**Kick-off: low towing AGV**

A rental firm that hires out warehouse vehicles for peak seasons wants a driverless towing cart. It follows magnetic tape, drives under a wheeled rack, couples by itself and takes it away. Customers change every few weeks, so units get knocked, overloaded and serviced by whoever is on shift. We plan 200 a year.

**What it must fit**
- Racks: 500 mm clear between the legs. The catch takes a 30 mm pin, is 40 mm deep, and its lower edge is 310 mm above the floor.
- Trolleys towed behind: towbar 25 mm thick, eye for a 30 mm pin, centred 180 mm above the floor. Coupling and release must be automatic.
- Existing 24 V chargers: two contacts on the vehicle's left side, 40 mm apart, centred 145 mm above the floor.

**What it must do**
- Tow 300 kg on the load's own castors, or carry 300 kg standing on top.
- Take a horizontal pull of 400 N at either coupling.
- Run at 35 m/min or more, for seven hours on a charge.
- Follow curves of 1 m radius on level concrete that dips and rises by up to 10 mm.
- Stop within 0.5 m, loaded. People walk in the same aisles, so ISO 3691-4 applies.
- Be no longer than 1,500 mm and no heavier than 120 kg, for the firm's vans.
- When it fails, even with no power, one person must be able to push it clear.
- Battery changes must not involve lifting more than 15 kg at a time.

Use is indoors, dry and dusty.

We weld, machine and assemble in house. Our regular suppliers cast, forge, mould plastics and rubber, extrude, cut and fold sheet, cut gears, wind springs, coat, and build circuit boards.

# The design

**What 300 kg asks of the treads**

I reckon with a vehicle of 109 kg, though the budget is 96 kg. With the load that makes 409 kg. Rolling at 2 % takes 80 N; a start at 5 % takes 409 × 9.81 × 0.05 = 201 N. A towed rack puts no weight on my driving wheels, so the grip has to come from the vehicle itself.

**Pulling by a pin, not lifting the rack**

Lifting the rack would bring its weight onto the wheels, but needs 2.9 kN of lift in a body under 310 mm high. A pin only has to rise. It is 30 mm thick, as the catches demand, and rises 50 mm, from 289 to 339 mm above the floor, so 29 mm of it stands in the catch on a level floor. With the vehicle in a dip and the rack on a rise only 9 mm do, and whether they hold 400 N has to be tested.

A spring inside the pin pushes it up, and a crank of 25 mm radius presses it down. If the catch's frame is overhead instead of its opening, the pin waits under spring force and the motor turns freely. The 5 N m motor gives 5 / 0.025 = 200 N at mid-stroke, against about 60 N of spring.

The same unit hangs outside the tail for towbars. A 25 mm bar enters a 30.5 mm gap between guide flange and bracket, from 164 to 194.5 mm above the floor, and the pin passes on through a 33 mm hole in the bracket. A pull of 400 N at the pin's tip, 55 mm above its bush, bends the hollow part at 22 N m / 2,408 mm³ = 9 MPa.

**Steering without a steering motor**

A single steered wheel would need 15 N m on one tread and another motor to turn it. A differential pair fixed in the body needs swivel castors all round, and then the tail wanders under a side pull. I put the pair on a swivel, with fixed castors 574 mm behind it. Unequal wheel speeds turn the swivel, and the tail follows. A 1 m curve needs asin(0.574) = 35°; the stops allow 90° each way. The tape sensor rides on the turning part, 140 mm ahead of the axle.

**Keeping both wheels down on a wavy floor**

Rigidly mounted wheels would hang free in a 10 mm dip. The swivel therefore sits in a plate that slides on four posts, 12 mm down and 14 mm up. Four springs press with 355 N; with the unit's own 160 N the wheels get 515 N. In a 10 mm dip about 411 N remain. A rocker of ±4° lets one wheel stand 16 mm higher than the other.

A 400 N pull at the floor acts 216 mm below the middle of the ball bushes: 400 × 0.216 / 4 = 22 N m each, of the 27 N m they bear. That is why they are the long type. The swivel's two 6204 bearings stand 28 mm apart, and the lower one takes 400 × 218 / 28 = 3.1 kN, about half its static rating.

**Two motors across a 108 mm gap**

Each motor with its brake is 136 mm long, and the side plates are 108 mm apart inside. One motor lies 72 mm ahead of the axle and the other 72 mm behind, each brake passing through the opposite plate. Both halves are then the same pieces turned round. Equal gears, module 2 with 36 teeth, bridge the 72 mm.

Each 100 W motor with its 30:1 gearhead gives 7.6 N m at 98 rpm. On 130 mm wheels that is 2 × 7.6 / 0.065 = 234 N and 40 m/min. The polyurethane tread is moulded onto an aluminium rim held by six screws, so a worn one is changed without touching the axle.

**A deck above a hole in the wall**

The battery drawer opens through the right wall and leaves a 29 mm strip above it. A lintel with haunches, welded behind, carries the load across.

The deck is 3 mm steel on side rails, cross rails and the front bulkhead; a rib makes the middle cross rail a T, 30 mm high. A 6 mm deck would add 6.3 kg, which I keep in reserve under the 120 kg limit.

With the load on the deck, each rear castor takes about 100 kg of its rated 200 kg. If the body rocks onto three wheels, one may see the full 200 kg. That leaves nothing for overload, so castors of a higher rating are needed.

**Seven hours in 12 kg blocks**

A mean draw of 90 W for seven hours is 630 Wh. Two 12 V, 38 Ah lead batteries hold 912 Wh, so a shift uses 69 %. One 24 V block would weigh 24 kg, too much to lift. Lighter cells would also take away ballast: at the budget's 96 kg the vehicle weighs 942 N, and the driving wheels already carry 515 N of it. The drawer runs out 250 mm on ball slides, and a blind-mating plug disconnects it.

**Getting a dead vehicle out of the aisle**

An eccentric of 12.5 mm throw lifts the drive 12 mm off the floor, and the body rolls on its castors. At the top it holds about 640 N, so it needs at most 640 × 0.0125 = 8 N m of the motor's 15. The worm gear is self-locking. With no power, a 5 mm key through the right wall turns the worm.

**Stopping, and cables that turn**

Mushroom button, safety edge and the scanner's inner zone open a safety relay. It drops two contactors in series and lets the spring brakes fall, whatever the control board does. The drive's cables lie in loose coils on its hood, behind fences that keep them from the wheels. Battery power runs along the right wall, most signals along the left.

**Two hundred bodies a year**

The body is laser-cut and folded S235, tabbed together, welded and powder coated; no press tool is needed, and changes stay easy. The posts' seats are cut after welding, since heat moves them. Tail cover, tail guard, lid and panel guard are aluminium; the guide strips are milled from acetal bar. Side plates, rocker block and lift plate are milled from aluminium, with related bores cut in one set-up. Housings, axles and pins are turned, gears hobbed from C45. Motors, castors, slides, bushes, batteries and switchgear are bought.

Assembly starts with the bare shell: castors and drivers, then the lift, pin units, drive, nose electrics, drawer and covers. The deck comes off after seven screws; the lid opens after four.

**Check against the brief**

- Rack: width met, 454 mm across the guide strips. Height met on a level floor, 289 mm, 21 mm under the catch. With the vehicle on a 10 mm rise 11 mm remain; with the rack in a dip as well, 1 mm, to be measured on built vehicles. Guide rollers on the deck would reach 297 mm and strike the catch there by 7 mm, so acetal strips on the walls, below the deck's top, guide the legs; the pin's flange is the highest part. The strips stand 2 mm further out than the charging plate, so a straight leg touches them first.
- Charger contacts: met, two strips 40 mm apart, centred 145 mm above the floor. The guide strips above them stand 2 mm further out, so on a charger taller than 262 mm the contacts must reach out by more than that, to be checked.
- Towbar: the fit is met on a level floor, with 2 mm to spare above the bar and 3.5 mm below; on an uneven one the bar may have to be guided in. The pin couples and releases by itself. Backing onto a bar is missed: nothing senses tape or people behind, so someone must bring the bar into the gap. The tail needs its own tape sensor and a safety scanner at each corner, as the pin unit hides part of the view from one. The gap needs a mouth flared in height and sideways; whether the trolleys' bars can swing up and down by 20 mm must be checked.
- Length: met, 1,322 mm.
- Mass: to be weighed; 96 kg budget, perhaps 109 kg.
- Towing 300 kg: met by calculation on a level floor, 234 N against 201 N. To be tested in a dip, where the start needs a friction of 0.49 on dusty concrete.
- 300 kg on top: missed for a load on one point. The T alone, at its screw hole, would see 2,943 N × 364 mm / 4 / 604 mm³ = 443 MPa, beyond 235. Spread across the deck behind the front pin, I estimate up to 145 MPa, to be tested. The thicker deck would take a larger share, but has to be tested too. Stouter ribs are needed, worked out for 300 kg on one foot.
- 400 N pull: to be proof-tested; the ball bushes have the least margin.
- Speed: met, 40 m/min. Seven hours: to be tested, as the 90 W is an estimate.
- Curves: met, 35° of 90°.
- Floor: met for a single dip or rise of 10 mm, with 12 mm down and 14 mm up. Missed where the drive stands in a dip and the castors on rises, or the other way round: that needs 20 mm. The wheels then lose their grip, or the drive lifts the body off some of its castors. The posts need at least 20 mm of travel down, more than 20 mm up, as the drive must also be lifted clear of a rise, and softer springs; for this, more than 14 mm of height has to be found beneath the deck, where the stouter ribs need room too: the rack lets the deck rise no further, and the 400 N pull needs the long bushes. Ground clearance is missed too: skirt, bulkheads, bumper and hatch feet are 20 mm up, so with the castors in dips a rise touches them. They must sit higher, and the lean on the feet be worked out again.
- Stop: to be tested. In a dip, friction of 0.5 and rolling drag give (205 + 80) / 409 = 0.7 m/s², so 0.32 m plus 0.07 m of reaction.
- ISO 3691-4: missed, as it asks for personnel detection of performance level d, which a plain infrared scanner doesn't give; the rest is to be assessed. The rear pin unit's motor is limited to 8 N m, but at the crank that is still 8 / 0.025 = 320 N on a finger. A folded guard therefore encloses the unit, held by four screws from below. A safety laser scanner of performance level d must replace the infrared one, in a larger slot.
- Pushing clear: missed on an uneven floor, to be tested on a level one. The drive comes 12 mm off a level floor with or without power, but it still touches on a rise with the castors in dips. The eccentric must lift it more than 20 mm; the motor's torque has to be worked out again. A raised pin has no hand release, so without power a coupled rack must be pushed along, with about 200 N at the start; both pin units must get one.
- Battery lift: met, 12 kg. Drawn out, the drawer's 28 kg hang 126 mm outside the right castors, which makes 35 N m. With the drive's springs bearing part of the body, I estimate that only 38 N m hold against it, so a hand on the drawer could tip the vehicle. Two feet on the hatch run out with it, 20 mm above the floor and 307 mm outside the castors. They stop the lean at 4°, or at 6° over a 10 mm dip, so the drive can stay down, braked.
- Dust, knocks and overload: not shown. The pins have wipers and the ball bushes seals, but the 6204 bearings must be ordered sealed, and the drive, open from below, tested in dust. What knocks and overload do to shell and drive has to be worked out.

The model that follows still lacks the safety scanners, the tail's tape sensor and flared mouth, the stouter ribs and castors, the higher skirt, bulkheads, bumper and feet, the pins' hand release, the sealed bearings, and the longer travel with its springs and eccentric. All of them hold up its release; without the scanners, ribs and longer travel, people could be hurt.

design.py (build123d, millimetres) builds the pieces and their assembly, and ends with product, the parts list, where each made piece names the folder of its shop programs. Part 1 of 5:

FILE: design.py
"""Tunnel tugger AGV for 300 kg: welded shell, sprung and swivelling differential drive, deck pin and rear pin."""
import math
from functools import cache

from build123d import *

# x points forward and y to the vehicle's left; the origin lies on the floor under the drive axle.

# Shell
WALL, THIN, FLOOR_T = 3, 2, 4
HALF = 205
INNER = HALF - WALL
SKIRT_Z, SHELF_Z, CHIN_Z, NOSE_Z, DECK_Z = 20, 50, 125, 250, 285
NOSE_X, CORNER_X, SLOT_X, STEP_X, NOSE_FLAT = 501, 438, 421, 197, 82
FACET = math.atan2(NOSE_X - CORNER_X, HALF - NOSE_FLAT)
DECK_FRONT, DECK_REAR, CREASE_X, TAIL_X = 180, -505, -535, -637
TAIL_SLOPE, TAIL_CHAMFER, TAIL_Z = 21, 30, 246.5
ARCH_FOOT, ARCH_TOP, ARCH_Z, ARCH_R = 120, 82, 120, 15
SEAM = 1  # gap round a cover
CASTOR_Z = 100  # underside of the castor floors
BRIDGE_Z, BRIDGE_T, BRIDGE_BORE = 164, 6, 112
BRIDGE_WINDOWS = [(-160, -128, 100, 116), (-142, 110, 136, 80), (125, 134, 110, 100), (-190, 0, 40, 100), (128, -92, 104, 48)]  # x, y, length, width
TENON_YS, TENON_W, TENON_PLAY, STEP_FOOT_Z = (-185, 0, 185), 16, 0.2, 92  # tabs in slots set the heights of bridge and floors for welding
BULKHEAD_WINDOWS = [(-92, 172, 154, 160), (82, 172, 134, 160), (0, 44, 330, 20)]  # y, z, width, height
DECK_RIB_X, DECK_RIB_DEPTH, DECK_RIB_END = -165, 24, 6
SIDE_VENTS, SLOT_VENT_Y, VENT_Z, VENT_D = (147, 280), 58, 115, 2.5
DOUBLER_T, LEDGE_T = 8, 4
RAIL_T, RAIL_W, CROSS_W, RAIL_FRONT, RAIL_REAR = 6, 20, 16, 190, -520
RAIL_Z = DECK_Z - WALL - RAIL_T
DECK_MID, DECK_SCREW_PITCH, RAIL_Y = -160, 325, 192
GUIDE_STRIP, GUIDE_STRIP_X, GUIDE_STRIP_Z = (710, 20, 22), -165, 272  # length, height, and depth, 2 mm more than the charging plate's
GUIDE_STRIP_TIP, GUIDE_STRIP_TAPER, GUIDE_STRIP_WEB, GUIDE_STRIP_HOLES = 3, 40, 5, (-300, -150, 0, 150, 300)
FINGER_XS, FINGER_D = (-32, -309), 20
COVER_RUN, LEDGE_RUN = 105.5, 100  # lengths down the tail's slope
COVER_SCREWS = [(12, -193), (12, 0), (12, 193), (54, -193), (54, 193), (93, 0)]

# Lid and panel
LID_INSET, LID_REAR, LEDGE_INSET, LID_OPEN = 19.5, 226, 34, 125.9
LID_SCREWS, LID_SCREW_TURN = [(414, -178), (414, 178), (474, -70), (474, 70)], 13 * 360
GUARD_GAP = 8
GUARD_PLAN = [(258, -178), (398, -178), (440, -95), (440, 95), (398, 178), (258, 178)]
GUARD_POSTS = [(x, s * y) for x, y in ((276, 166), (391, 166), (422, 110)) for s in (-1, 1)]
SCREEN_AT, SCREEN_WINDOW, SCREEN_BODY, SCREEN_HOLES = (324.5, 0), (105, 129), (84, 104), (90, 116)
BUTTONS = {"Yellow": (289, 97), "White": (373.5, 97), "Green": (405, 65), "Red": (405, -65)}
STOP_AT, BUTTON_HOLE = (372, -131), 22.3  # IEC 60947-5-1 panel hole
ROCKER_AT, ROCKER_WINDOW, ROCKER_BODY = (288, -132), (30, 55), (22, 44)
BREAKER_AT, BREAKER_WINDOW, BREAKER_PITCH = (330.5, 143), (56, 25), 42
HINGE_Y, HINGE_L, HINGE_W, HINGE_HOLES, HINGE_T, HINGE_RISE = 137, 40, 43, (26, 24), 2.6, 3.2
LOOM_X, LOOM_Y, LOOM_DROP, LOOM_BORE = 246, 70, 13, 18  # ties that lead the panel's wires along the hinge
LOOM_LOOP = [(-32, 48, -4), (-32, 62, -56), (0, 44, -60)]  # the slack that the open lid takes up: x and z from the tie, y from the middle
HANDLE_X, HANDLE_FEET, HANDLE_H = 460, 84, 32
LAMP_Y, LAMP_Z, LAMP_D = 145, 187, 54
SCANNER_X, SCANNER_W, SCANNER_H, SCANNER_PITCH = 462, 45, 40, 56
BUMPER_DEPTH, BUMPER_YS, BUMPER_LEAD_Y, BUMPER_SCREW_Z = 25, (-160, 0, 160), -40, 32

# Battery drawer and charging plate
BAY_X, BAY_W, HATCH_W, HATCH_Z0, HATCH_Z1 = -369, 284, 280, 38, 255
BAY_FLOOR_Z = 27
HATCH_FOOT, HATCH_FOOT_PITCH = (60, 50), 180  # width, height
LINTEL_FOOT, LINTEL_Z, LINTEL_TOP, LINTEL_OVER, LINTEL_HAUNCH = 190, 250, 268, 30, (50, 40)
BATTERY, BATTERY_YS, TERMINAL = (197, 165, 170), (-96.5, 69.5), (75, 62)  # 12 V 38 Ah block
SLIDE_Z, SLIDE_L, SLIDE_T, SLIDE_WALL, SLIDE_HEIGHTS, SLIDE_BALL = 72, 250, 12.7, 1.2, (45, 37.4, 29.8), 3.5  # 45 x 250 drawer slide
SLIDE_BAY_HOLES, SLIDE_TRAY_HOLES = (37, 133, 229), (35, 125, 215)  # back from its front end
TRAY_W = BAY_W - 2 * SLIDE_T
TRAY_FLOOR_Z, TRAY_H, TRAY_END, STOP_YS = 44, 50, 156, (-181, 154)
STRAP_HALF, STRAP_FOOT, STRAP_W, STRAP_SHIFT = BATTERY[0] / 2 + 1, 22, 30, 32
PAD_W, PAD_PITCH, PAD_GAP = 30, 130, 4  # 6 mm foam, drawn as the strap squeezes it
GRIP_Z, GRIP_FACE, GRIP_CUP, GRIP_HOLES = 179, (110, 72), (84, 50), (97, 59)
LATCH_Z, LATCH_FACE, LATCH_CUT, LATCH_HOLES, LATCH_THROW = 80, (48, 79), (29, 68), (39, 69), 10
PLUG_X, PLUG_Z, PLUG_PITCH, SOCKET_Y, CONTACT_PITCH = -310, 75, 50, 186, 20
FUSE_SIZE, FUSE_PITCH, FUSE_BODY = (68, 30, 24), 59, 50
CHARGE_X, CHARGE_Z, CHARGE_BASE, CHARGE_TOP, CHARGE_OUT, CHARGE_PITCH = -372.5, 145, (225, 90), (136, 66), 20, 102
STRIP, STRIP_PITCH = (127, 17), 40
LINK_X, LINK_SIZE, LINK_PITCH = -521, (68, 42, 10), 56  # infrared link to the charger

# Hitch and tow pins; a pin unit's origin is the top of its frame, on the pin's axis
HITCH_W, HITCH_T, HITCH_R, HITCH_END, UNIT_L = 100, 6, 7.5, -787, 159
HITCH_TOP, HITCH_FOOT, TOWBAR_GAP, EYE_D = 245, 66, 30.5, 33
HITCH_SCREWS = [(s * 17.5, z) for z in (234, 216) for s in (-1, 1)]
PLATE_SCREWS = [(s * 30, z) for z in (128, 80) for s in (-1, 1)]
TAIL_GUARD_YS = (-102, 166)  # leaves room for the rear pin unit's motor and cables
DECK_PIN_X, REAR_PIN_X, REAR_FRAME_Z = 127, -747, 151
PIN_D, PIN_PLAY, PIN_STROKE, PIN_END, PIN_NECK, PIN_BORE, PIN_BORE_DEPTH = 30, 0.04, 50, -106.5, 25, 16.5, 100
FLANGE_D, FLANGE_H, FLANGE_PCD, FLANGE_SINK, SLEEVE_D, SLEEVE_END = 75, 13, 60, (10, 5.5), 45, -48
BUSH_D, BUSH_L, WIPER_D, WIPER_H = 36, 50, 40, 5
FRAME_T, FRAME_L, FRAME_H, FRAME_LEFT, FRAME_RIGHT, FRAME_HOLES = 4, 92, 112, 69, -52, 66
FRAME_SCREW_X, FRAME_SCREW_Z, BASE_PLAY = 38, -95, 1  # the play takes up bends and coats; shims, chosen at assembly, fill it
BASE_SCREWS = [(x, y) for x in (-38, 38) for y in (-30, 51)]
LIFTER_T, SHIM_T, LIFTER_EDGE, TAB_W, FOLLOWER_D = 5, 0.3, 42, 12, 19  # the shim, chosen at assembly, takes up the sheet's tolerance
LIFTER_Z = SLEEVE_END - PIN_STROKE
CRANK_R, CRANK_T, CRANK_Y, CRANK_BOSS, CRANK_TIP, PIN_MOTOR_HOLES = PIN_STROKE / 2, 12, 43, 11, 9, 52
PIN_SHAFT, PIN_SHAFT_FLAT, STUD_D, STUD_L, STUD_THREAD = 10, 4, 8, 20, 10  # the gear motor's shaft, and the stud of a CF8 cam follower
CRANK_Z = LIFTER_Z + FOLLOWER_D / 2 + CRANK_R
ROD_D, ROD_L, ROD_THREAD, PIN_SPRING_D, PIN_SPRING_WIRE = 10, 95, 10, 15.5, 1.6
PIN_SPRING_L = PIN_END + PIN_BORE_DEPTH + FRAME_H - FRAME_T
SWITCH, SWITCH_HOLES, SWITCH_GAP = (26, 12, 8), (11, 20), 1.5

# Drive unit; a half is drawn on the left and turned round for the right
WHEEL_D, WHEEL_W, TRACK, RIM_D, RIM_BORE, WHEEL_PCD = 130, 40, 228, 114, 100, 72
RIB_D, RIB_W = 117, 12  # keys the tread sideways
PEGS, PEG_D, PEG_DEPTH, PEG_POINT = 12, 8, 4.5, 2.4  # blind holes round the rib; the tread fills them, which keys it against torque
AXLE_Z = WHEEL_D / 2
MODULE, TEETH, GEAR_W, BACKLASH = 2, 36, 14, 0.1
MOTOR_X = MODULE * TEETH
MOTOR_W, MOTOR_L, MOTOR_PILOT, MOTOR_HOLES, MOTOR_SHAFT, BRAKE_D, BRAKE_L = 80, 100, 34, 66, 15, 56, 36
SIDE_Y, SIDE_T, SIDE_HALF, SIDE_Z0, SIDE_Z1, HOOD_T = 64, 10, 118, 25, 108, 5
HOOD_Z = SIDE_Z1 + HOOD_T
HOOD_SCREW_XS, HOOD_END_ZS, EDGE_THREAD, BRAKE_WAY = (-105, -36, 72), (48, 82), 13, BRAKE_D + 4
HOOD_PLAY, HOOD_HOLE, HOOD_WINDOW = 1.5, 5.8, (80, 50)  # a side plate bears on the hood's top and on one leg, and stands clear of the other
SHAFT_D, COLLAR_D, SEAT_D, BEARING_W = 20, 26, 47, 14  # 6204
RING_PRESS, PRESS = 0.02, 0.03  # interference of bearing rings, and of bushes
LOCK_WASHER = (8.7, 13.5, 2.5)  # DIN 25201 M8
HOUSING_D, HOUSING_L, HOUSING_FLANGE, HOUSING_FLANGE_T, HOUSING_PCD, HOUSING_LIP = 58, 50, 82, 6, 70, 41
CLIP_T, CLIP_GROOVE, CLIP_PLAY = 1.75, (49.5, 1.85), 0.2  # DIN 472 47
OUTER_BEARING, INNER_BEARING = -5, -33  # outward faces, from the housing's flange
JOURNAL_END = INNER_BEARING - BEARING_W
GEAR_AT, HUB_AT, HUB_END, WEB_AT, WEB_T = 4, 24, 56, 42, 8  # along the axle, from the housing's flange
GEAR_HUB_D, MOTOR_HUB_D, MOTOR_HUB_L, HUB_D, HUB_FLANGE, SPIGOT_D, WASHER_D, WASHER_T = 32, 30, 9, 40, 88, 52, 28, 4
AXLE_KEY, MOTOR_KEY, LIFT_KEY = (6, 45, 3.5), (5, 20, 3), (4, 18, 2.5)  # DIN 6885 A: width, length, depth in the shaft
GEAR_GUARD_T, GEAR_GUARD_Y, GEAR_GUARD_XS = 1.5, 92, (-45, 115)
FENCE_Y, FENCE_TOP, FENCE_XS = 88, 131, (-70, 82)  # keeps the swivel's cable loops from the wheels
TAPE_X, TAPE_Z, TAPE_SIZE, TAPE_PITCH = 140, 30, (17, 180, 45), 150
TAPE_SCREWS = [(100, -30), (100, 30)]

# Rocker, swivel and lift
ROCK_Z, ROCK_PIN_D, ROCK_PIN_L = 128, 12, 78
BLOCK, BLOCK_POCKET, BLOCK_HOLES, BLOCK_BORE = (72, 64, 30), (44, 50), (58, 38), 18
HEAD_D, HEAD_FLATS, HEAD_Z0, HEAD_Z1, CROSS_DOWEL_Z = 44, 37.8, 114.5, 142, 169
DOWEL_D, DOWEL_HOLE = 10, 9.98  # ISO 8734
SWIVEL_STOPS = [(-DOWEL_D, -46), (-DOWEL_D, 46)]
DROOP, BUMP = 12, 14  # the suspension's travel below and above a level floor
# Four long ball bushes share the moment of the greatest pull, 400 N at 216 mm: 22 N m each, of the 27 that they bear.
POST_PITCH, POST_D, SLIDER_D, SLIDER_L, SLIDER_FLANGE, SLIDER_PCD = (70, 160), 20, 32, 80, (54, 8), 43
POST_SEAT, POST_PILOT, FOOT_THREAD, POST_THREAD = (24, 0.5), (12, 5), 20, 31  # diameter and depth of the bridge's spot faces, and of the posts' pilots
LIFT_Z, LIFT_T, LIFT_PLATE = BRIDGE_Z + DROOP + SLIDER_FLANGE[1], 10, (126, 216)
SWIVEL_Z = LIFT_Z - HOUSING_FLANGE_T
TIE_Z, TIE_T, TIE_W = BRIDGE_Z + DROOP + SLIDER_L + BUMP, 6, 46
LIFT_SPRING_D, LIFT_SPRING_WIRE = 40, 3.2
LIFT_SPRING_L = TIE_Z - LIFT_Z - LIFT_T
CAM_Z, CAM_D, CAM_THROW, CAM_W, CAM_HUB, CAM_HUB_L, CAM_SHAFT, CAM_X = 215, 54, 12.5, 12, 26, 10, 12, -65
PARK_GAP, FLAG_SCREW_L = 1, 10  # parked for driving, the eccentric stays clear of the hook; the head of its screw trips both switches
CAM_TURN = math.degrees(math.acos(1 - (DROOP + PARK_GAP) / CAM_THROW))  # drawn where it meets the hook; for driving it parks this far back
CAM_RAISED = math.floor(180 - CAM_TURN)
HOOK_T, HOOK_W, HOOK_X, HOOK_END, HOOK_SCREWS = 5, 64, -60, -84, [(-42, -18), (-42, 18)]
HOOK_Z = CAM_Z + CAM_D / 2 - CAM_THROW + PARK_GAP + DROOP
STAND_X, STAND_T, STAND_W, STAND_TOP, STAND_FOOT, LIFT_MOTOR_HOLES = -88, 5, 104, 252, -158, 52
STAND_SCREWS, WORM_OFFSET, WORM_DEPTH, WORM_END = [(x, y) for x in (-128, -150) for y in (-42, 42)], 25, 27, 54
KEY_TUBE_D, KEY_TUBE_BORE, KEY_TUBE_L = 10, 7, 145  # leads a 5 mm hexagon key from the right wall to the worm
ARM_X, ARM_Z, ARM_W, ARM_END, ARM_SCREWS = 31, 251, 40, 50, [(43, -12), (43, 12)]
RISER_Y, RISER_D, RISER_XS, RISER_NOTCH = 61, 20, (3, -3.5), (36, 148)  # the drive's cables rise through the bridge and the lift plate

# Castors
CASTOR_D, CASTOR_W, CASTOR_T, CASTOR_TRAIL = 75, 32, 4, 30
SWIVEL_PLATE, SWIVEL_HOLES, FIXED_PLATE, FIXED_HOLES = (100, 85), (80, 60), (92, 66), (72, 46)
FRONT_CASTOR, REAR_CASTOR = (340, 120), (-574, 156)

TRAY_Z, TRAY_T, TRAY_XS, TRAY_HALF = 116, 3, (232, 412), 165
TRAY_TOP = TRAY_Z + TRAY_T
TRAY_POSTS = [(x, y) for x in (248, 396) for y in (-155, 155)]
BOARD_AT, BOARD, BOARD_HOLES, BOARD_GAP = (325, 72), (110, 150, 1.6), (100, 140), 10
BOARD_PLUGS = {"supply": (-45, -52), "safety": (-45, -34), "drive": (-45, -16), "trunk": (-45, 32), "charge": (-22, -66), "reader": (20, -66),
               "right lamp": (45, -50), "scanner": (45, -28), "screen": (45, -4), "panel": (45, 22), "left lamp": (45, 48), "motors": (6, 67)}
DRIVERS, DRIVER, DRIVER_PITCH = [(-45, -153), (70, -153)], (84, 56, 32), 94
DRIVER_PLUG_Y, DRIVER_PLUGS = 20, {"bus out": -32, "bus in": -16, "stop": 0, "supply": 16, "motor": 32}
READER_X, READER_PITCH, READER_DROP = 340, 100, 40
DIN_AT, DIN_L, DIN_PITCH, DEVICE_H, DEVICE_GAP = (322, -99), 176, 150, 82, 0.5  # EN 60715 top-hat rail 35 x 7.5
RAIL_DEVICES = {"Charge relay": (1, 17.5), "Main fuse": (1, 17.5), "Terminal block": (1, 40), "Contactor": (2, 36), "Safety relay": (1, 22.5)}  # count, width
TERMINAL_ROWS = (22, 33, 44)  # heights at which wires enter both ends of a device
VOICE_X, VOICE_ZS = 47, (219, 253)
WALL_CLAMP_AT, BATTERY_RUN = (32, 240), (-186, 222)  # x and z of the clamp's screw; y and z of the leads that it holds
BOX_AT, BOX, BOX_PITCH = (-70, 174), (150, 34, 20), 138
BOX_SOCKETS = [(18 * k, 8 * s) for k in range(-3, 4) for s in (1, -1)]
POLE_PITCH, STUD_PITCH, GLAND_X = 8, 24, 16
CLIP_Y, CLIP_RISE, CLIP_FOOT, CLIP_REACH = -62, 10, 4, 12
MOTOR_LEAD, TAPE_LEAD, TAPE_LEAD_RISE = 7, 5, 6.5  # the tape sensor's lead lies on the left motor's
GROMMET_D, SMALL_GROMMET_D = 30, 12
STEP_WAYS, BAY_WAYS, TAIL_WAYS = [(-183, 222), (-155, 188), (-100, 205), (170, 195)], [(172, 190), (172, 245)], [(75, 130), (-88, 125)]
FLOOR_WAY = (218, 0)

LEAD_IN = 0.5  # chamfer at the mouth of a fitting bore
PITCH = {3: 0.5, 4: 0.7, 5: 0.8, 6: 1, 8: 1.25, 10: 1.5}
CLEAR = {3: 3.4, 4: 4.5, 5: 5.5, 6: 6.6, 8: 9, 10: 11}
NUT_HOLE, NUT_SHANK = {3: 4.5, 4: 5.5, 5: 6.5, 6: 8, 8: 10}, 1.8  # press nuts, for sheet that is thinner than its screw
UP, DOWN, FRONT, BACK, LEFT, RIGHT = (0, 0, 1), (0, 0, -1), (1, 0, 0), (-1, 0, 0), (0, 1, 0), (0, -1, 0)
STANDING, HANGING = (Align.CENTER, Align.CENTER, Align.MIN), (Align.CENTER, Align.CENTER, Align.MAX)
SIDES = (1, -1)


def at(x, y, z, way=UP, across=None):
    """A place whose z points along way and whose x points across."""
    return Location(Plane((x, y, z), across or (LEFT if abs(way[0]) > 0.9 else FRONT), way))


def grid(place, size):
    return [place * Pos(i * size[0] / 2, j * size[1] / 2) for i in SIDES for j in SIDES]


def pair(place, dx, dy=0):
    return [place * Pos(s * dx / 2, s * dy / 2) for s in SIDES]


def ring(place, pcd, count=4, start=45):
    return [place * Rot(0, 0, start + k * 360 / count) * Pos(pcd / 2, 0) for k in range(count)]


def within(frames, places):
    return [f * p for f in frames for p in places]


def raised(places, by):
    return [p * Pos(0, 0, by) for p in places]


def behind(places, by):
    """The far side of a stack that is so thick, for a screw's nut."""
    return [p * Pos(0, 0, -by) * Rot(180, 0, 0) for p in places]


def rail_row():
    """The place of each device along the rail, by its copy."""
    row, x = {}, DIN_AT[0] - DIN_L / 2 + 2
    for name, (count, width) in RAIL_DEVICES.items():
        for k in range(count):
            row[f"{name}-{k + 1}"] = Pos(x + width / 2, DIN_AT[1], TRAY_TOP)
            x += width + DEVICE_GAP
    return row


# Where things stand. A screw's place is the face under its head, or the top of a countersunk or set screw.
SLOPE = Plane((CREASE_X, 0, DECK_Z), (-math.cos(math.radians(TAIL_SLOPE)), 0, -math.sin(math.radians(TAIL_SLOPE))),
              (-math.sin(math.radians(TAIL_SLOPE)), 0, math.cos(math.radians(TAIL_SLOPE))))
COVER_SCREW_AT = [Location(SLOPE) * Pos(u, v) for u, v in COVER_SCREWS]
DECK_SCREW_AT = [Pos(DECK_MID, 0, DECK_Z)] + [Pos(DECK_MID + k * DECK_SCREW_PITCH, s * RAIL_Y, DECK_Z) for s in SIDES for k in (1, 0, -1)]
GUIDE_STRIP_AT = [at(GUIDE_STRIP_X, s * HALF, GUIDE_STRIP_Z, (0, s, 0)) for s in SIDES]
GUIDE_STRIP_SCREW_AT = within(GUIDE_STRIP_AT, [Pos(x, 0, GUIDE_STRIP_WEB) for x in GUIDE_STRIP_HOLES])
LID_SCREW_AT = [Pos(x, y, NOSE_Z) for x, y in LID_SCREWS]
GUARD_POST_AT = [Pos(x, y, NOSE_Z) for x, y in GUARD_POSTS]
HINGE_AT = [Pos(LID_REAR - SEAM / 2, s * HINGE_Y, NOSE_Z) for s in SIDES]
LID_HINGE_SCREW_AT, NOSE_HINGE_SCREW_AT = (within(HINGE_AT, pair(Pos(s * HINGE_HOLES[0] / 2, 0, HINGE_T), 0, HINGE_HOLES[1])) for s in SIDES)
LOOM_AT = [at(LOOM_X, s * LOOM_Y, NOSE_Z - THIN, DOWN) for s in SIDES]
SCREEN_SCREW_AT = grid(at(*SCREEN_AT, NOSE_Z - THIN, DOWN), SCREEN_HOLES)
HANDLE_SCREW_AT = pair(at(HANDLE_X, 0, NOSE_Z - THIN, DOWN), 0, HANDLE_FEET)
BREAKER_SCREW_AT = pair(Pos(*BREAKER_AT, NOSE_Z), BREAKER_PITCH)
BUTTON_AT = [Pos(x, y, NOSE_Z) for x, y in BUTTONS.values()]
LAMP_AT = [at(NOSE_X - (LAMP_Y - NOSE_FLAT) * math.tan(FACET), s * LAMP_Y, LAMP_Z, (math.cos(FACET), s * math.sin(FACET), 0), UP) for s in SIDES]
SCANNER_HOLE_AT = pair(Pos(-8, 0), 0, SCANNER_PITCH)
SCANNER_SCREW_AT = within([Pos(SCANNER_X, 0, CHIN_Z + THIN)], SCANNER_HOLE_AT)
BUMPER_SCREW_AT = [at(NOSE_X - WALL, y, BUMPER_SCREW_Z, BACK) for y in BUMPER_YS]
SWIVEL_CASTOR_AT = [Pos(FRONT_CASTOR[0], s * FRONT_CASTOR[1], CASTOR_Z) for s in SIDES]
FIXED_CASTOR_AT = [Pos(REAR_CASTOR[0], s * REAR_CASTOR[1], CASTOR_Z) for s in SIDES]
CASTOR_SCREW_AT = [place for castors, holes in ((SWIVEL_CASTOR_AT, SWIVEL_HOLES), (FIXED_CASTOR_AT, FIXED_HOLES))
                   for place in within(castors, grid(at(0, 0, -CASTOR_T, DOWN), holes))]
READER_POST_AT = pair(at(READER_X, 0, CASTOR_Z, DOWN), READER_PITCH)
TRAY_POST_AT = [Pos(x, y, CASTOR_Z + FLOOR_T) for x, y in TRAY_POSTS]
BOARD_POST_AT = grid(Pos(*BOARD_AT, TRAY_TOP), BOARD_HOLES)
DRIVER_AT = [Pos(x, y, BRIDGE_Z) for x, y in DRIVERS]
DRIVER_SCREW_AT = within(DRIVER_AT, pair(Pos(0, 0, 3), DRIVER_PITCH))
DIN_SCREW_AT, DEVICE_AT = pair(Pos(*DIN_AT, TRAY_TOP + 1), DIN_PITCH), rail_row()
CLAMP_SCREW_AT = at(WALL_CLAMP_AT[0], -HALF, WALL_CLAMP_AT[1], RIGHT)
KEY_PORT_AT = at(STAND_X - STAND_T - WORM_DEPTH, -HALF, CAM_Z + WORM_OFFSET, RIGHT)
VOICE_SCREW_AT = [at(VOICE_X, HALF, z, LEFT) for z in VOICE_ZS]
BOX_SCREW_AT = pair(Pos(*BOX_AT, BRIDGE_Z + 4), BOX_PITCH)
CHARGE_AT, LINK_AT = at(CHARGE_X, HALF, CHARGE_Z, LEFT), at(LINK_X, HALF, CHARGE_Z, LEFT)
CHARGE_SCREW_AT, STRIP_AT = pair(CHARGE_AT * Pos(0, 0, 12), CHARGE_PITCH), pair(CHARGE_AT, 0, STRIP_PITCH)
LINK_SCREW_AT, LINK_LEAD_AT = pair(LINK_AT * Pos(0, 0, LINK_SIZE[2]), LINK_PITCH), LINK_AT * Pos(-10, 0)
STEP_WAY_AT = [at(STEP_X, y, z, FRONT) for y, z in STEP_WAYS]
BAY_WAY_AT = [at(THIN / 2, y, z, FRONT) for y, z in BAY_WAYS]
BULKHEAD_AT = [Pos(BAY_X + s * (BAY_W + THIN) / 2, 0, 0) for s in SIDES]
TAIL_WAY_AT = [at(TAIL_X, y, z, BACK) for y, z in TAIL_WAYS]
FLOOR_WAY_AT = [Pos(*FLOOR_WAY, CASTOR_Z + FLOOR_T)]
HITCH_SCREW_AT = [at(TAIL_X - HITCH_T, y, z, BACK) for y, z in PLATE_SCREWS + HITCH_SCREWS]

GRIP_AT, LATCH_AT = at(BAY_X, -HALF, GRIP_Z, RIGHT), at(BAY_X, -HALF, LATCH_Z, RIGHT)
GRIP_SCREW_AT, LATCH_SCREW_AT = grid(GRIP_AT * Pos(0, 0, 3), GRIP_HOLES), grid(LATCH_AT * Pos(0, 0, 2.5), LATCH_HOLES)
SLIDE_AT = [at(BAY_X + s * BAY_W / 2, -INNER, SLIDE_Z, (-s, 0, 0), RIGHT) for s in SIDES]
SLIDE_BAY_HOLE_AT = [Pos(-x, 0, SLIDE_WALL) for x in SLIDE_BAY_HOLES]
SLIDE_TRAY_HOLE_AT = [at(-x, 0, SLIDE_T - SLIDE_WALL, DOWN) for x in SLIDE_TRAY_HOLES]
SLIDE_SCREW_AT = within(SLIDE_AT, SLIDE_BAY_HOLE_AT) + within(SLIDE_AT, SLIDE_TRAY_HOLE_AT)
BATTERY_AT = [Pos(BAY_X, y, TRAY_FLOOR_Z + THIN) * Rot(0, 0, 180 * k) for k, y in enumerate(BATTERY_YS)]  # their terminals face each other
STRAP_AT = [p * Pos(0, STRAP_SHIFT, BATTERY[2] + PAD_GAP) for p in BATTERY_AT]
STRAP_HOLE_AT = pair(Pos(0, 0, THIN - BATTERY[2] - PAD_GAP), 2 * STRAP_HALF + STRAP_FOOT + 5)
PLUG_AT, FUSE_AT = at(PLUG_X, STOP_YS[1] + WALL / 2, PLUG_Z, LEFT), STRAP_AT[0] * Pos(0, 0, THIN)
PLUG_SCREW_AT, FUSE_SCREW_AT = pair(PLUG_AT * Pos(0, 0, 3), PLUG_PITCH), pair(FUSE_AT * Pos(0, 0, 3), FUSE_PITCH)
SOCKET_SCREW_AT = pair(Pos(PLUG_X, SOCKET_Y, BAY_FLOOR_Z + 6), 76)
HATCH_FOOT_AT = pair(at(BAY_X, -HALF, SKIRT_Z, RIGHT), HATCH_FOOT_PITCH)

PIN_UNITS = [Pos(DECK_PIN_X, 0, BRIDGE_Z + FRAME_H), Pos(REAR_PIN_X, 0, REAR_FRAME_Z)]
FLANGE_SCREW_AT = ring(Pos(0, 0, FLANGE_H - FLANGE_SINK[1]), FLANGE_PCD)
HANGER_SCREW_AT = grid(Pos(0, 0, HITCH_T), (FRAME_HOLES, FRAME_HOLES))
FRAME_SCREW_AT = [at(s * FRAME_SCREW_X, y, FRAME_SCREW_Z, way) for y, way in ((FRAME_LEFT, LEFT), (FRAME_RIGHT, RIGHT)) for s in SIDES]
FRAME_NUT_AT = behind(FRAME_SCREW_AT[:2], 2 * FRAME_T) + behind(FRAME_SCREW_AT[2:], 2 * FRAME_T + BASE_PLAY)
BASE_SCREW_AT = [at(x, y, -FRAME_H - BRIDGE_T, DOWN) for x, y in BASE_SCREWS]
TAIL_GUARD_SCREW_AT = raised(within(PIN_UNITS[1:], BASE_SCREW_AT), THIN - BRIDGE_T)
PIN_MOTOR_AT, CRANK_AT = at(0, FRAME_LEFT, CRANK_Z, RIGHT), at(0, CRANK_Y + CRANK_T, CRANK_Z, RIGHT)
PIN_MOTOR_SCREW_AT = grid(at(0, FRAME_LEFT + 4, CRANK_Z, LEFT), (PIN_MOTOR_HOLES, PIN_MOTOR_HOLES))
CRANK_SCREW_AT, FOLLOWER_AT = at(CRANK_BOSS, 0, CRANK_T / 2, FRONT), CRANK_AT * Pos(0, -CRANK_R, CRANK_T)
PIN_SWITCH_AT = [at(TAB_W / 2 + SWITCH_GAP, FRAME_RIGHT, LIFTER_Z - LIFTER_T / 2 + up, RIGHT) for up in (0, PIN_STROKE)]
SWITCH_HOLE_AT = [Pos(x, 0, SWITCH[2]) for x in SWITCH_HOLES]

HALVES = [Location(), Rot(0, 0, 180)]
AXLE_AT = at(0, SIDE_Y + HOUSING_FLANGE_T, AXLE_Z, LEFT)
AXLES = within(HALVES, [AXLE_AT])
SWIVEL_AT = at(0, 0, SWIVEL_Z, DOWN)
HOUSINGS = AXLES + [SWIVEL_AT]
MOTOR_AT, BRAKE_WAY_AT = at(MOTOR_X, SIDE_Y - SIDE_T, AXLE_Z, LEFT), at(-MOTOR_X, SIDE_Y, AXLE_Z, LEFT)
MOTOR_SHAFTS = within(HALVES, [MOTOR_AT * Rot(0, 0, 180 / TEETH)])  # half a tooth round, to mesh
MOTOR_GEAR_AT = SIDE_T + HOUSING_FLANGE_T + GEAR_AT
GEAR_SCREW_AT = at(MOTOR_HUB_D / 2, 0, -MOTOR_HUB_L / 2, FRONT)
MOTOR_SCREW_AT = grid(MOTOR_AT * Pos(0, 0, SIDE_T), (MOTOR_HOLES, MOTOR_HOLES))
HOUSING_SCREW_AT = ring(Location(), HOUSING_PCD)
WHEEL_SCREW_AT = ring(Pos(0, 0, WEB_AT + WEB_T), WHEEL_PCD, 6, 30)
AXLE_END_AT = [at(0, 0, JOURNAL_END - WASHER_T, DOWN), Pos(0, 0, HUB_END + WASHER_T)]
HOOD_TOP_AT = [Pos(x, SIDE_Y - SIDE_T / 2, HOOD_Z) for x in HOOD_SCREW_XS]
HOOD_END_AT = [at(SIDE_HALF + HOOD_T, SIDE_Y - SIDE_T / 2, z, FRONT) for z in HOOD_END_ZS]
CLIP_AT = within(HALVES, [Pos(MOTOR_X + GLAND_X, CLIP_Y, HOOD_Z)])
CLIP_HOLE_AT = Pos(-CLIP_REACH, 0, CLIP_FOOT)
BLOCK_AT, ROCKER_BUSH_AT = Pos(0, 0, HOOD_Z), within(HALVES, [at(BLOCK_POCKET[0] / 2, 0, ROCK_Z, FRONT)])
BLOCK_HOLE_AT = grid(Pos(0, 0, BLOCK[2]), BLOCK_HOLES)
TAPE_BRACKET_SCREW_AT = [Pos(x, y, HOOD_Z + WALL) for x, y in TAPE_SCREWS]
TAPE_SCREW_AT = pair(at(TAPE_X + TAPE_SIZE[0], 0, TAPE_Z + 35, FRONT), TAPE_PITCH)
POST_AT, FOOT_AT = grid(Pos(0, 0, BRIDGE_Z - POST_SEAT[1]), POST_PITCH), behind(grid(Pos(0, 0, BRIDGE_Z), POST_PITCH), BRIDGE_T)
LIFT_SPRING_AT = grid(Pos(0, 0, LIFT_Z + LIFT_T), POST_PITCH)
SLIDER_AT = behind(LIFT_SPRING_AT, LIFT_T)
RISER_AT = within(HALVES, [Pos(0, -RISER_Y, LIFT_Z + LIFT_T)])
SLIDER_SCREW_AT = ring(Pos(0, 0, 2.9), SLIDER_PCD)
HOOK_SCREW_AT = [Pos(x, y, LIFT_Z + LIFT_T + HOOK_T) for x, y in HOOK_SCREWS]
ARM_SCREW_AT = [Pos(x, y, LIFT_Z + LIFT_T + THIN) for x, y in ARM_SCREWS]
ANGLE_SCREW_AT = pair(Pos(0, 0, ARM_Z + THIN), 0, 22)
STAND_SCREW_AT = [at(x, y, BRIDGE_Z - BRIDGE_T, DOWN) for x, y in STAND_SCREWS]
LIFT_MOTOR_AT = at(STAND_X - STAND_T, 0, CAM_Z, FRONT, DOWN)
LIFT_SHAFT_AT = LIFT_MOTOR_AT * Rot(0, 0, CAM_TURN)
CAM_AT = at(CAM_X - CAM_W, 0, CAM_Z, FRONT, DOWN) * Rot(0, 0, CAM_TURN)
CAM_SCREW_AT = at(0, CAM_HUB / 2, -CAM_HUB_L / 2, LEFT)
LIFT_MOTOR_SCREW_AT = grid(LIFT_MOTOR_AT * Pos(0, 0, STAND_T), (LIFT_MOTOR_HOLES, LIFT_MOTOR_HOLES))
FLAG_R = CAM_SHAFT / 2 + FLAG_SCREW_L + 4  # top of the screw's head, which points left when parked and right when raised
LIFT_SWITCH_AT = [at(STAND_X, s * (FLAG_R + SWITCH_GAP), CAM_Z, FRONT, (0, s, 0)) for s in SIDES]


# Features that many pieces share
def drill(places, d, depth=25):
    """Plain holes that run down from the places."""
    with Locations(*places):
        Cylinder(d / 2, depth, align=HANGING, mode=Mode.SUBTRACT)


def countersink(places, m, sunk=0.0):
    """Clearance holes for ISO 10642 heads, which lie sunk below the face."""
    top, low = 1.12 * m + sunk, CLEAR[m] / 2
    drill(places, CLEAR[m])
    with Locations(*raised(places, sunk)):
        Cone(low, top, top - low, align=HANGING, mode=Mode.SUBTRACT)


def lead_in(places, d):
    """Chamfers the mouths of bores."""
    with Locations(*places):
        Cone(d / 2, d / 2 + LEAD_IN, LEAD_IN, align=HANGING, mode=Mode.SUBTRACT)


def tap_blind(places, m, depth):
    """Tapped holes, their cores drilled three pitches deeper."""
    drill(places, m, depth)
    drill(places, m - PITCH[m], depth + 3 * PITCH[m])


def window(place, size, r=1, depth=25):
    """A rectangular opening that runs down from the place."""
    with BuildSketch(Plane(place)) as opening:
        RectangleRounded(*size, r)
    extrude(opening.sketch, -depth, mode=Mode.SUBTRACT)


def shape(points, plane=Plane.XY, rounds=None):
    """A polygon on a plane; rounds gives radii to some of its corners, by their numbers."""
    with BuildSketch(plane) as sketch:
        with BuildLine():
            Polyline(*points, close=True)
        make_face()
        for k, r in (rounds or {}).items():
            fillet(sketch.vertices().sort_by_distance(Vector(*points[k]))[0], r)
    return sketch.sketch


def bent(path, t, r, plane):
    """The section of a bent sheet: the path runs along one face, and the metal lies to its left."""
    points = [Vector(*p) for p in path]
    ways = [(b - a).normalized() for a, b in zip(points, points[1:])]
    normals = [Vector(-w.Y, w.X) for w in ways]
    mitres = [normals[0], *((a + b) / (1 + a.dot(b)) for a, b in zip(normals, normals[1:])), normals[-1]]
    outline = points + [p + m * t for p, m in zip(points, mitres)][::-1]
    rounds = {}
    for k, (a, b) in enumerate(zip(ways, ways[1:]), 1):
        rounds[k], rounds[len(outline) - 1 - k] = (r + t, r) if a.cross(b).Z > 0 else (r, r + t)
    return shape([(p.X, p.Y) for p in outline], plane, rounds)


def half_section(points, rounds=None):
    """A turned piece's section, as radius and height."""
    return shape(points, Plane.XZ, rounds)


def sleeve(bore, outside, z0, z1, edge=0.0):
    """The section of a plain ring, with its outer edges chamfered."""
    r, big = bore / 2, outside / 2
    rim = [(big - edge, z0), (big, z0 + edge), (big, z1 - edge), (big - edge, z1)] if edge else [(big, z0), (big, z1)]
    return half_section([(r, z0), *rim, (r, z1)])


def nose_plan(inset, rear, z, r):
    """The outline of the nose, moved in all round."""
    corner, flat = CORNER_X - inset * math.tan(math.pi / 4 - FACET / 2), NOSE_FLAT - inset * math.tan(FACET / 2)
    side, front = HALF - inset, NOSE_X - inset
    return shape([(rear, -side), (corner, -side), (front, -flat), (front, flat), (corner, side), (rear, side)], Plane.XY.offset(z),
                 dict.fromkeys((1, 2, 3, 4), r))


def keyway(plane_z, key, shaft_d):
    """The outline of a key that lies along z on a shaft's +x side, at the floor of its keyway."""
    with BuildSketch(Plane((shaft_d / 2 - key[2], 0, plane_z), UP, FRONT)) as slot:
        SlotOverall(key[1], key[0])
    return slot.sketch


def key_top(key, shaft_d):
    """From a hub's axis to the floor of its keyway."""
    return shaft_d / 2 - key[2] + key[0] + 0.3


def broach(key, shaft_d):
    with Locations((key_top(key, shaft_d) / 2, 0)):
        Box(key_top(key, shaft_d), key[0], 200, mode=Mode.SUBTRACT)


# The welded shell, in the vehicle's own frame. Bridge, floors, step wall and bulkheads are tabbed together first; that core stands in the
# welding jig on pads under both castor floors, and the walls, which stay plain outside, are clamped to its edges.
def tenons(x, top, t, reach):
    """Tabs on a level plate's edge at x."""
    with Locations(*[(x + reach / 2, y, top) for y in TENON_YS]):
        Box(abs(reach), TENON_W, t, align=HANGING)


def mortises(x, top, t):
    """Their slots, in an upright plate whose front is at x."""
    for y in TENON_YS:
        window(at(x, y, top - t / 2, FRONT), (TENON_W + TENON_PLAY, t + TENON_PLAY), TENON_PLAY)


def wall_outline(y):
    front, rear = CORNER_X - WALL * math.cos(FACET), TAIL_X + TAIL_CHAMFER + WALL * math.sqrt(0.5)
    points = [(NOSE_X, SKIRT_Z), (NOSE_X, SHELF_Z), (SLOT_X, SHELF_Z), (SLOT_X, CHIN_Z), (front, CHIN_Z), (front, NOSE_Z), (STEP_X, DECK_Z), (CREASE_X, DECK_Z),
              (rear, DECK_Z - (CREASE_X - rear) * math.tan(math.radians(TAIL_SLOPE))), (rear, SKIRT_Z),
              (-ARCH_FOOT, SKIRT_Z), (-ARCH_TOP, ARCH_Z), (ARCH_TOP, ARCH_Z), (ARCH_FOOT, SKIRT_Z)]
    return shape(points, Plane.XZ.offset(-y), {1: 2 * WALL, 2: WALL, 11: ARCH_R, 12: ARCH_R})


def make_left_wall():
    with BuildPart() as wall:
        extrude(wall_outline(HALF), WALL, dir=RIGHT)
        drill(CHARGE_SCREW_AT, NUT_HOLE[5])
        drill(STRIP_AT, 15)
        drill(LINK_SCREW_AT, NUT_HOLE[4])
        drill([LINK_LEAD_AT], 8.5)
        countersink(VOICE_SCREW_AT, 3)
        drill([at(x, HALF, VENT_Z, LEFT) for x in SIDE_VENTS], VENT_D)
        drill(GUIDE_STRIP_SCREW_AT[:5], 3)
    return wall.part


def make_right_wall():
    with BuildPart() as wall:
        extrude(wall_outline(-HALF), WALL, dir=LEFT)
        window(at(BAY_X, -HALF, (HATCH_Z0 + HATCH_Z1) / 2, RIGHT), (HATCH_W + 2, HATCH_Z1 - HATCH_Z0 + 2), 4)
        countersink([CLAMP_SCREW_AT], 3)
        drill([KEY_PORT_AT], KEY_TUBE_BORE)  # wide enough for the key that winds the lift by hand
        drill(GUIDE_STRIP_SCREW_AT[5:], 3)
    return wall.part


def make_lintel():
    """Behind the right wall, it bridges the drawer's opening; its haunches back the opening's upper corners."""
    jamb, (run, drop) = HATCH_W / 2 + SEAM, LINTEL_HAUNCH
    side = [(jamb - run, LINTEL_Z), (jamb, LINTEL_Z - drop), (jamb, LINTEL_FOOT), (jamb + LINTEL_OVER, LINTEL_FOOT), (jamb + LINTEL_OVER, LINTEL_TOP)]
    outline = [(BAY_X + x, z) for x, z in side] + [(BAY_X - x, z) for x, z in side[::-1]]
    with BuildPart() as lintel:
        extrude(shape(outline, Plane.XZ.offset(INNER), {0: 80, 1: 25, 8: 25, 9: 80}), WALL, dir=LEFT)
    return lintel.part


def make_key_tube():
    with BuildPart() as tube:
        revolve(sleeve(KEY_TUBE_BORE, KEY_TUBE_D, 0, KEY_TUBE_L))
    return tube.part


def make_nose_front():
    with BuildPart() as nose:
        path = [(CORNER_X, -HALF), (NOSE_X, -NOSE_FLAT), (NOSE_X, NOSE_FLAT), (CORNER_X, HALF)]
        extrude(bent(path, WALL, WALL, Plane.XY.offset(CHIN_Z)), NOSE_Z - CHIN_Z, dir=UP)
        drill(LAMP_AT, BUTTON_HOLE)
    return nose.part


def make_nose_top():
    with BuildPart() as top:
        extrude(nose_plan(WALL, LID_REAR, NOSE_Z, WALL), THIN, dir=DOWN)
        extrude(nose_plan(LID_INSET - SEAM, STEP_X, NOSE_Z, 6), THIN, dir=DOWN, mode=Mode.SUBTRACT)
    return top.part


def make_hinge_strip():
    with BuildPart() as strip:
        with Locations(((STEP_X + LID_REAR - SEAM) / 2, 0, NOSE_Z)):
            Box(LID_REAR - SEAM - STEP_X, 2 * INNER, THIN, align=HANGING)
        drill(NOSE_HINGE_SCREW_AT, NUT_HOLE[4])
    return strip.part


def make_lid_ledge():
    with BuildPart() as ledge:
        extrude(nose_plan(10, LID_REAR + 30, NOSE_Z - THIN, 6), WALL, dir=DOWN)
        extrude(nose_plan(LEDGE_INSET, LID_REAR, NOSE_Z - THIN, 6), WALL, dir=DOWN, mode=Mode.SUBTRACT)
        drill(LID_SCREW_AT, 3)
    return ledge.part


def make_nose_floor():
    with BuildPart() as floor:
        extrude(nose_plan(WALL, SLOT_X - WALL, CHIN_Z, WALL), THIN, dir=UP)
        drill(SCANNER_SCREW_AT, CLEAR[4])
        drill([Pos(SCANNER_X, 0, CHIN_Z + THIN)], 16)
    return floor.part


def make_shelf():
    with BuildPart() as shelf:
        extrude(bent([(NOSE_X, SKIRT_Z), (NOSE_X, SHELF_Z), (SLOT_X, SHELF_Z), (SLOT_X, CHIN_Z)], WALL, WALL, Plane.XZ), INNER, both=True)
        drill(BUMPER_SCREW_AT, CLEAR[5])
        drill([at(NOSE_X, BUMPER_LEAD_Y, BUMPER_SCREW_Z, FRONT)], 10.5)
        drill(pair(at(SLOT_X, 0, VENT_Z, FRONT), 2 * SLOT_VENT_Y), VENT_D)
    return shelf.part


def make_front_floor():
    with BuildPart() as floor:
        with Locations(((STEP_X + SLOT_X - WALL) / 2, 0, CASTOR_Z)):
            Box(SLOT_X - WALL - STEP_X, 2 * INNER, FLOOR_T, align=STANDING)
        tenons(STEP_X, CASTOR_Z + FLOOR_T, FLOOR_T, -WALL)
        drill(CASTOR_SCREW_AT[:8], NUT_HOLE[8])
        drill(READER_POST_AT + TRAY_POST_AT, 4)
        drill(FLOOR_WAY_AT, GROMMET_D)
    return floor.part


def make_step_wall():
    with BuildPart() as step:
        extrude(bent([(STEP_X, STEP_FOOT_Z), (STEP_X, DECK_Z), (DECK_FRONT, DECK_Z)], WALL, WALL, Plane.XZ), INNER, both=True)
        mortises(STEP_X, CASTOR_Z + FLOOR_T, FLOOR_T)
        mortises(STEP_X, BRIDGE_Z, BRIDGE_T)
        drill(STEP_WAY_AT, GROMMET_D)
    return step.part


def make_bulkhead():
    """Between the side rails it reaches up to the deck, and carries it."""
    neck = INNER - RAIL_W - TENON_PLAY
    side = [(INNER, SKIRT_Z), (INNER, RAIL_Z), (neck, RAIL_Z), (neck, DECK_Z - WALL)]
    with BuildPart() as bulkhead:
        extrude(shape(side + [(-y, z) for y, z in side[::-1]], Plane.YZ), THIN / 2, both=True)
        for top, t in ((BAY_FLOOR_Z, WALL), (CASTOR_Z + FLOOR_T, FLOOR_T), (BRIDGE_Z, BRIDGE_T)):
            mortises(THIN / 2, top, t)
        notch = 2 * (WALL + TENON_PLAY), LINTEL_TOP - LINTEL_FOOT + 2 * SEAM  # for the lintel
        window(at(THIN / 2, -INNER, (LINTEL_FOOT + LINTEL_TOP) / 2, FRONT), notch, TENON_PLAY)
        drill(BAY_WAY_AT, GROMMET_D)
        drill([at(THIN / 2, y - INNER, SLIDE_Z, FRONT) for y in SLIDE_BAY_HOLES], NUT_HOLE[4])
        for y, z, *opening in BULKHEAD_WINDOWS:
            window(at(THIN / 2, y, z, FRONT), opening, 8)
    return bulkhead.part


def make_bridge():
    rear, front = BAY_X + BAY_W / 2 + THIN, STEP_X - WALL
    with BuildPart() as bridge:
        with Locations(((front + rear) / 2, 0, BRIDGE_Z)):
            Box(front - rear, 2 * INNER, BRIDGE_T, align=HANGING)
        tenons(front, BRIDGE_Z, BRIDGE_T, WALL)
        tenons(rear, BRIDGE_Z, BRIDGE_T, -THIN)
        drill([Pos(0, 0, BRIDGE_Z)], BRIDGE_BORE)
        window(Pos(0, 0, BRIDGE_Z), RISER_NOTCH, 12)
        drill(raised(POST_AT, POST_SEAT[1]), *POST_SEAT)  # seats and holes of the posts are machined after welding
        drill(POST_AT, POST_PILOT[0])
        lead_in(POST_AT, POST_PILOT[0])
        drill(STAND_SCREW_AT, CLEAR[5])
        for x, y, *opening in BRIDGE_WINDOWS:
            window(Pos(x, y, BRIDGE_Z), opening, 15)
        drill(BOX_SCREW_AT + DRIVER_SCREW_AT, 4)
        drill(within(PIN_UNITS[:1], BASE_SCREW_AT), CLEAR[5])
    return bridge.part


def make_bay_floor():
    with BuildPart() as floor:
        with Locations((BAY_X, 0, BAY_FLOOR_Z)):
            Box(BAY_W, 2 * INNER, WALL, align=HANGING)
        for s in SIDES:
            tenons(BAY_X + s * BAY_W / 2, BAY_FLOOR_Z, WALL, s * THIN)
        window(Pos(BAY_X, -8, BAY_FLOOR_Z), (230, 330), 20)
        drill(SOCKET_SCREW_AT, NUT_HOLE[4])
    return floor.part

def make_rear_floor():
    front, rear, cut = BAY_X - BAY_W / 2 - THIN, TAIL_X + WALL, TAIL_CHAMFER - 1.5
    side = [(front, INNER), (rear + cut, INNER), (rear, INNER - cut), (rear, HITCH_W / 2 + SEAM), (rear + DOUBLER_T, HITCH_W / 2 + SEAM)]
    with BuildPart() as floor:
        extrude(shape(side + [(x, -y) for x, y in side[::-1]], Plane.XY.offset(CASTOR_Z)), FLOOR_T, dir=UP)
        tenons(front, CASTOR_Z + FLOOR_T, FLOOR_T, THIN)
        drill(CASTOR_SCREW_AT[8:], NUT_HOLE[8])
        window(Pos(REAR_CASTOR[0] + 4, 0, CASTOR_Z + FLOOR_T), (64, 200), 20)
    return floor.part


def make_tail_wall():
    flange = TAIL_CHAMFER * math.sqrt(2)
    rise = DECK_Z - (CREASE_X - TAIL_X - TAIL_CHAMFER) * math.tan(math.radians(TAIL_SLOPE))
    with BuildPart() as tail:
        path = [(TAIL_X + TAIL_CHAMFER, HALF), (TAIL_X, HALF - TAIL_CHAMFER), (TAIL_X, TAIL_CHAMFER - HALF), (TAIL_X + TAIL_CHAMFER, -HALF)]
        extrude(bent(path, WALL, WALL, Plane.XY.offset(SKIRT_Z)), TAIL_Z - SKIRT_Z, dir=UP)
        for s in SIDES:  # the corner flanges rise with the slope
            face = Plane((TAIL_X, s * (HALF - TAIL_CHAMFER), 0), (1, s, 0), (s, -1, 0))
            extrude(shape([(4, TAIL_Z), (flange, TAIL_Z), (flange, rise)], face), WALL, dir=(1, -s, 0))
        drill(HITCH_SCREW_AT, CLEAR[8])
        drill(TAIL_WAY_AT, SMALL_GROMMET_D)
    return tail.part


def make_tail_doubler():
    with BuildPart() as doubler:
        with Locations((TAIL_X + WALL + DOUBLER_T / 2, 0, HITCH_FOOT)):
            Box(DOUBLER_T, HITCH_W, HITCH_TOP - 3 - HITCH_FOOT, align=STANDING)
        drill(HITCH_SCREW_AT, 8)
        window(at(TAIL_X, 0, (PLATE_SCREWS[0][1] + HITCH_SCREWS[-1][1]) / 2, BACK), (68, 60), 12)
    return doubler.part


def make_tail_ledge():
    under = SLOPE.offset(-WALL)
    side = [(2, INNER), (74, INNER), (LEDGE_RUN, INNER - 25)]
    with BuildPart() as ledge:
        extrude(shape(side + [(u, -v) for u, v in side[::-1]], under), LEDGE_T, dir=-SLOPE.z_dir)
        window(Location(under) * Pos(53, 0), (62, 356), 20)
        drill(COVER_SCREW_AT, 4)
    return ledge.part


def make_side_rail():
    with BuildPart() as rail:
        with Locations(((RAIL_FRONT + RAIL_REAR) / 2, 0, 0)):
            Box(RAIL_FRONT - RAIL_REAR, RAIL_W, RAIL_T, align=STANDING)
        drill([Pos(p.position.X, 0, RAIL_T) for p in DECK_SCREW_AT[1:4]], 4)
    return rail.part


def make_cross_rail():
    with BuildPart() as rail:
        Box(CROSS_W, 2 * (INNER - RAIL_W), RAIL_T, align=STANDING)
        drill([Pos(0, 0, RAIL_T)], 4)
    return rail.part


def make_deck_rib():
    """On edge under the middle cross rail, it makes that a T."""
    side = [(INNER - RAIL_W - 2, 0), (INNER - RAIL_W - 2, -DECK_RIB_END), (INNER / 2, -DECK_RIB_DEPTH)]
    with BuildPart() as rib:
        extrude(shape(side + [(-y, z) for y, z in side[::-1]], Plane.YZ), WALL / 2, both=True)
    return rib.part


# Covers
def make_deck():
    with BuildPart() as deck:
        with Locations(((DECK_FRONT + DECK_REAR) / 2, 0, DECK_Z)):
            Box(DECK_FRONT - DECK_REAR - 2 * SEAM, 2 * (INNER - SEAM), WALL, align=HANGING)
        drill([Pos(x, 0, DECK_Z) for x in FINGER_XS], FINGER_D)
        drill([Pos(DECK_PIN_X, 0, DECK_Z)], FLANGE_D + 3)
        countersink(DECK_SCREW_AT, 4)
    return deck.part


def make_tail_cover():
    end, half = SLOPE.from_local_coords((COVER_RUN, 0)), INNER - SEAM
    with BuildPart() as cover:
        extrude(bent([(DECK_REAR, DECK_Z), (CREASE_X, DECK_Z), (end.X, end.Z)], WALL, WALL, Plane.XZ), half, both=True)
        for s in SIDES:
            extrude(shape([(COVER_RUN - 30, s * half), (COVER_RUN, s * half), (COVER_RUN, s * (half - 28))], SLOPE), WALL, dir=-SLOPE.z_dir, mode=Mode.SUBTRACT)
        countersink(COVER_SCREW_AT, 4)
    return cover.part


def make_lid():
    with BuildPart() as lid:
        extrude(nose_plan(LID_INSET, LID_REAR, NOSE_Z, 5), THIN, dir=DOWN)
        window(Pos(*SCREEN_AT, NOSE_Z), [v + 1 for v in SCREEN_BODY])
        window(Pos(*ROCKER_AT, NOSE_Z), [v + 0.2 for v in ROCKER_BODY], 0.2)
        window(Pos(*BREAKER_AT, NOSE_Z), (31, 15))
        drill(BUTTON_AT + [Pos(*STOP_AT, NOSE_Z)], BUTTON_HOLE)
        drill(SCREEN_SCREW_AT + BREAKER_SCREW_AT + LID_SCREW_AT, CLEAR[3])
        drill(HANDLE_SCREW_AT, CLEAR[4])
        drill(GUARD_POST_AT + LID_HINGE_SCREW_AT, NUT_HOLE[4])
    return lid.part


def make_panel_guard():
    top = NOSE_Z + GUARD_GAP + THIN
    with BuildPart() as guard:
        extrude(shape(GUARD_PLAN, Plane.XY.offset(top), dict.fromkeys(range(6), 4)), THIN, dir=DOWN)
        for place, size in ((SCREEN_AT, SCREEN_WINDOW), (ROCKER_AT, ROCKER_WINDOW), (BREAKER_AT, BREAKER_WINDOW)):
            window(Pos(*place, top), size)
        drill(raised(BUTTON_AT, GUARD_GAP + THIN), 31)
        drill([Pos(*STOP_AT, top)], 46)
        drill(raised(GUARD_POST_AT, GUARD_GAP + THIN), CLEAR[4])
    return guard.part
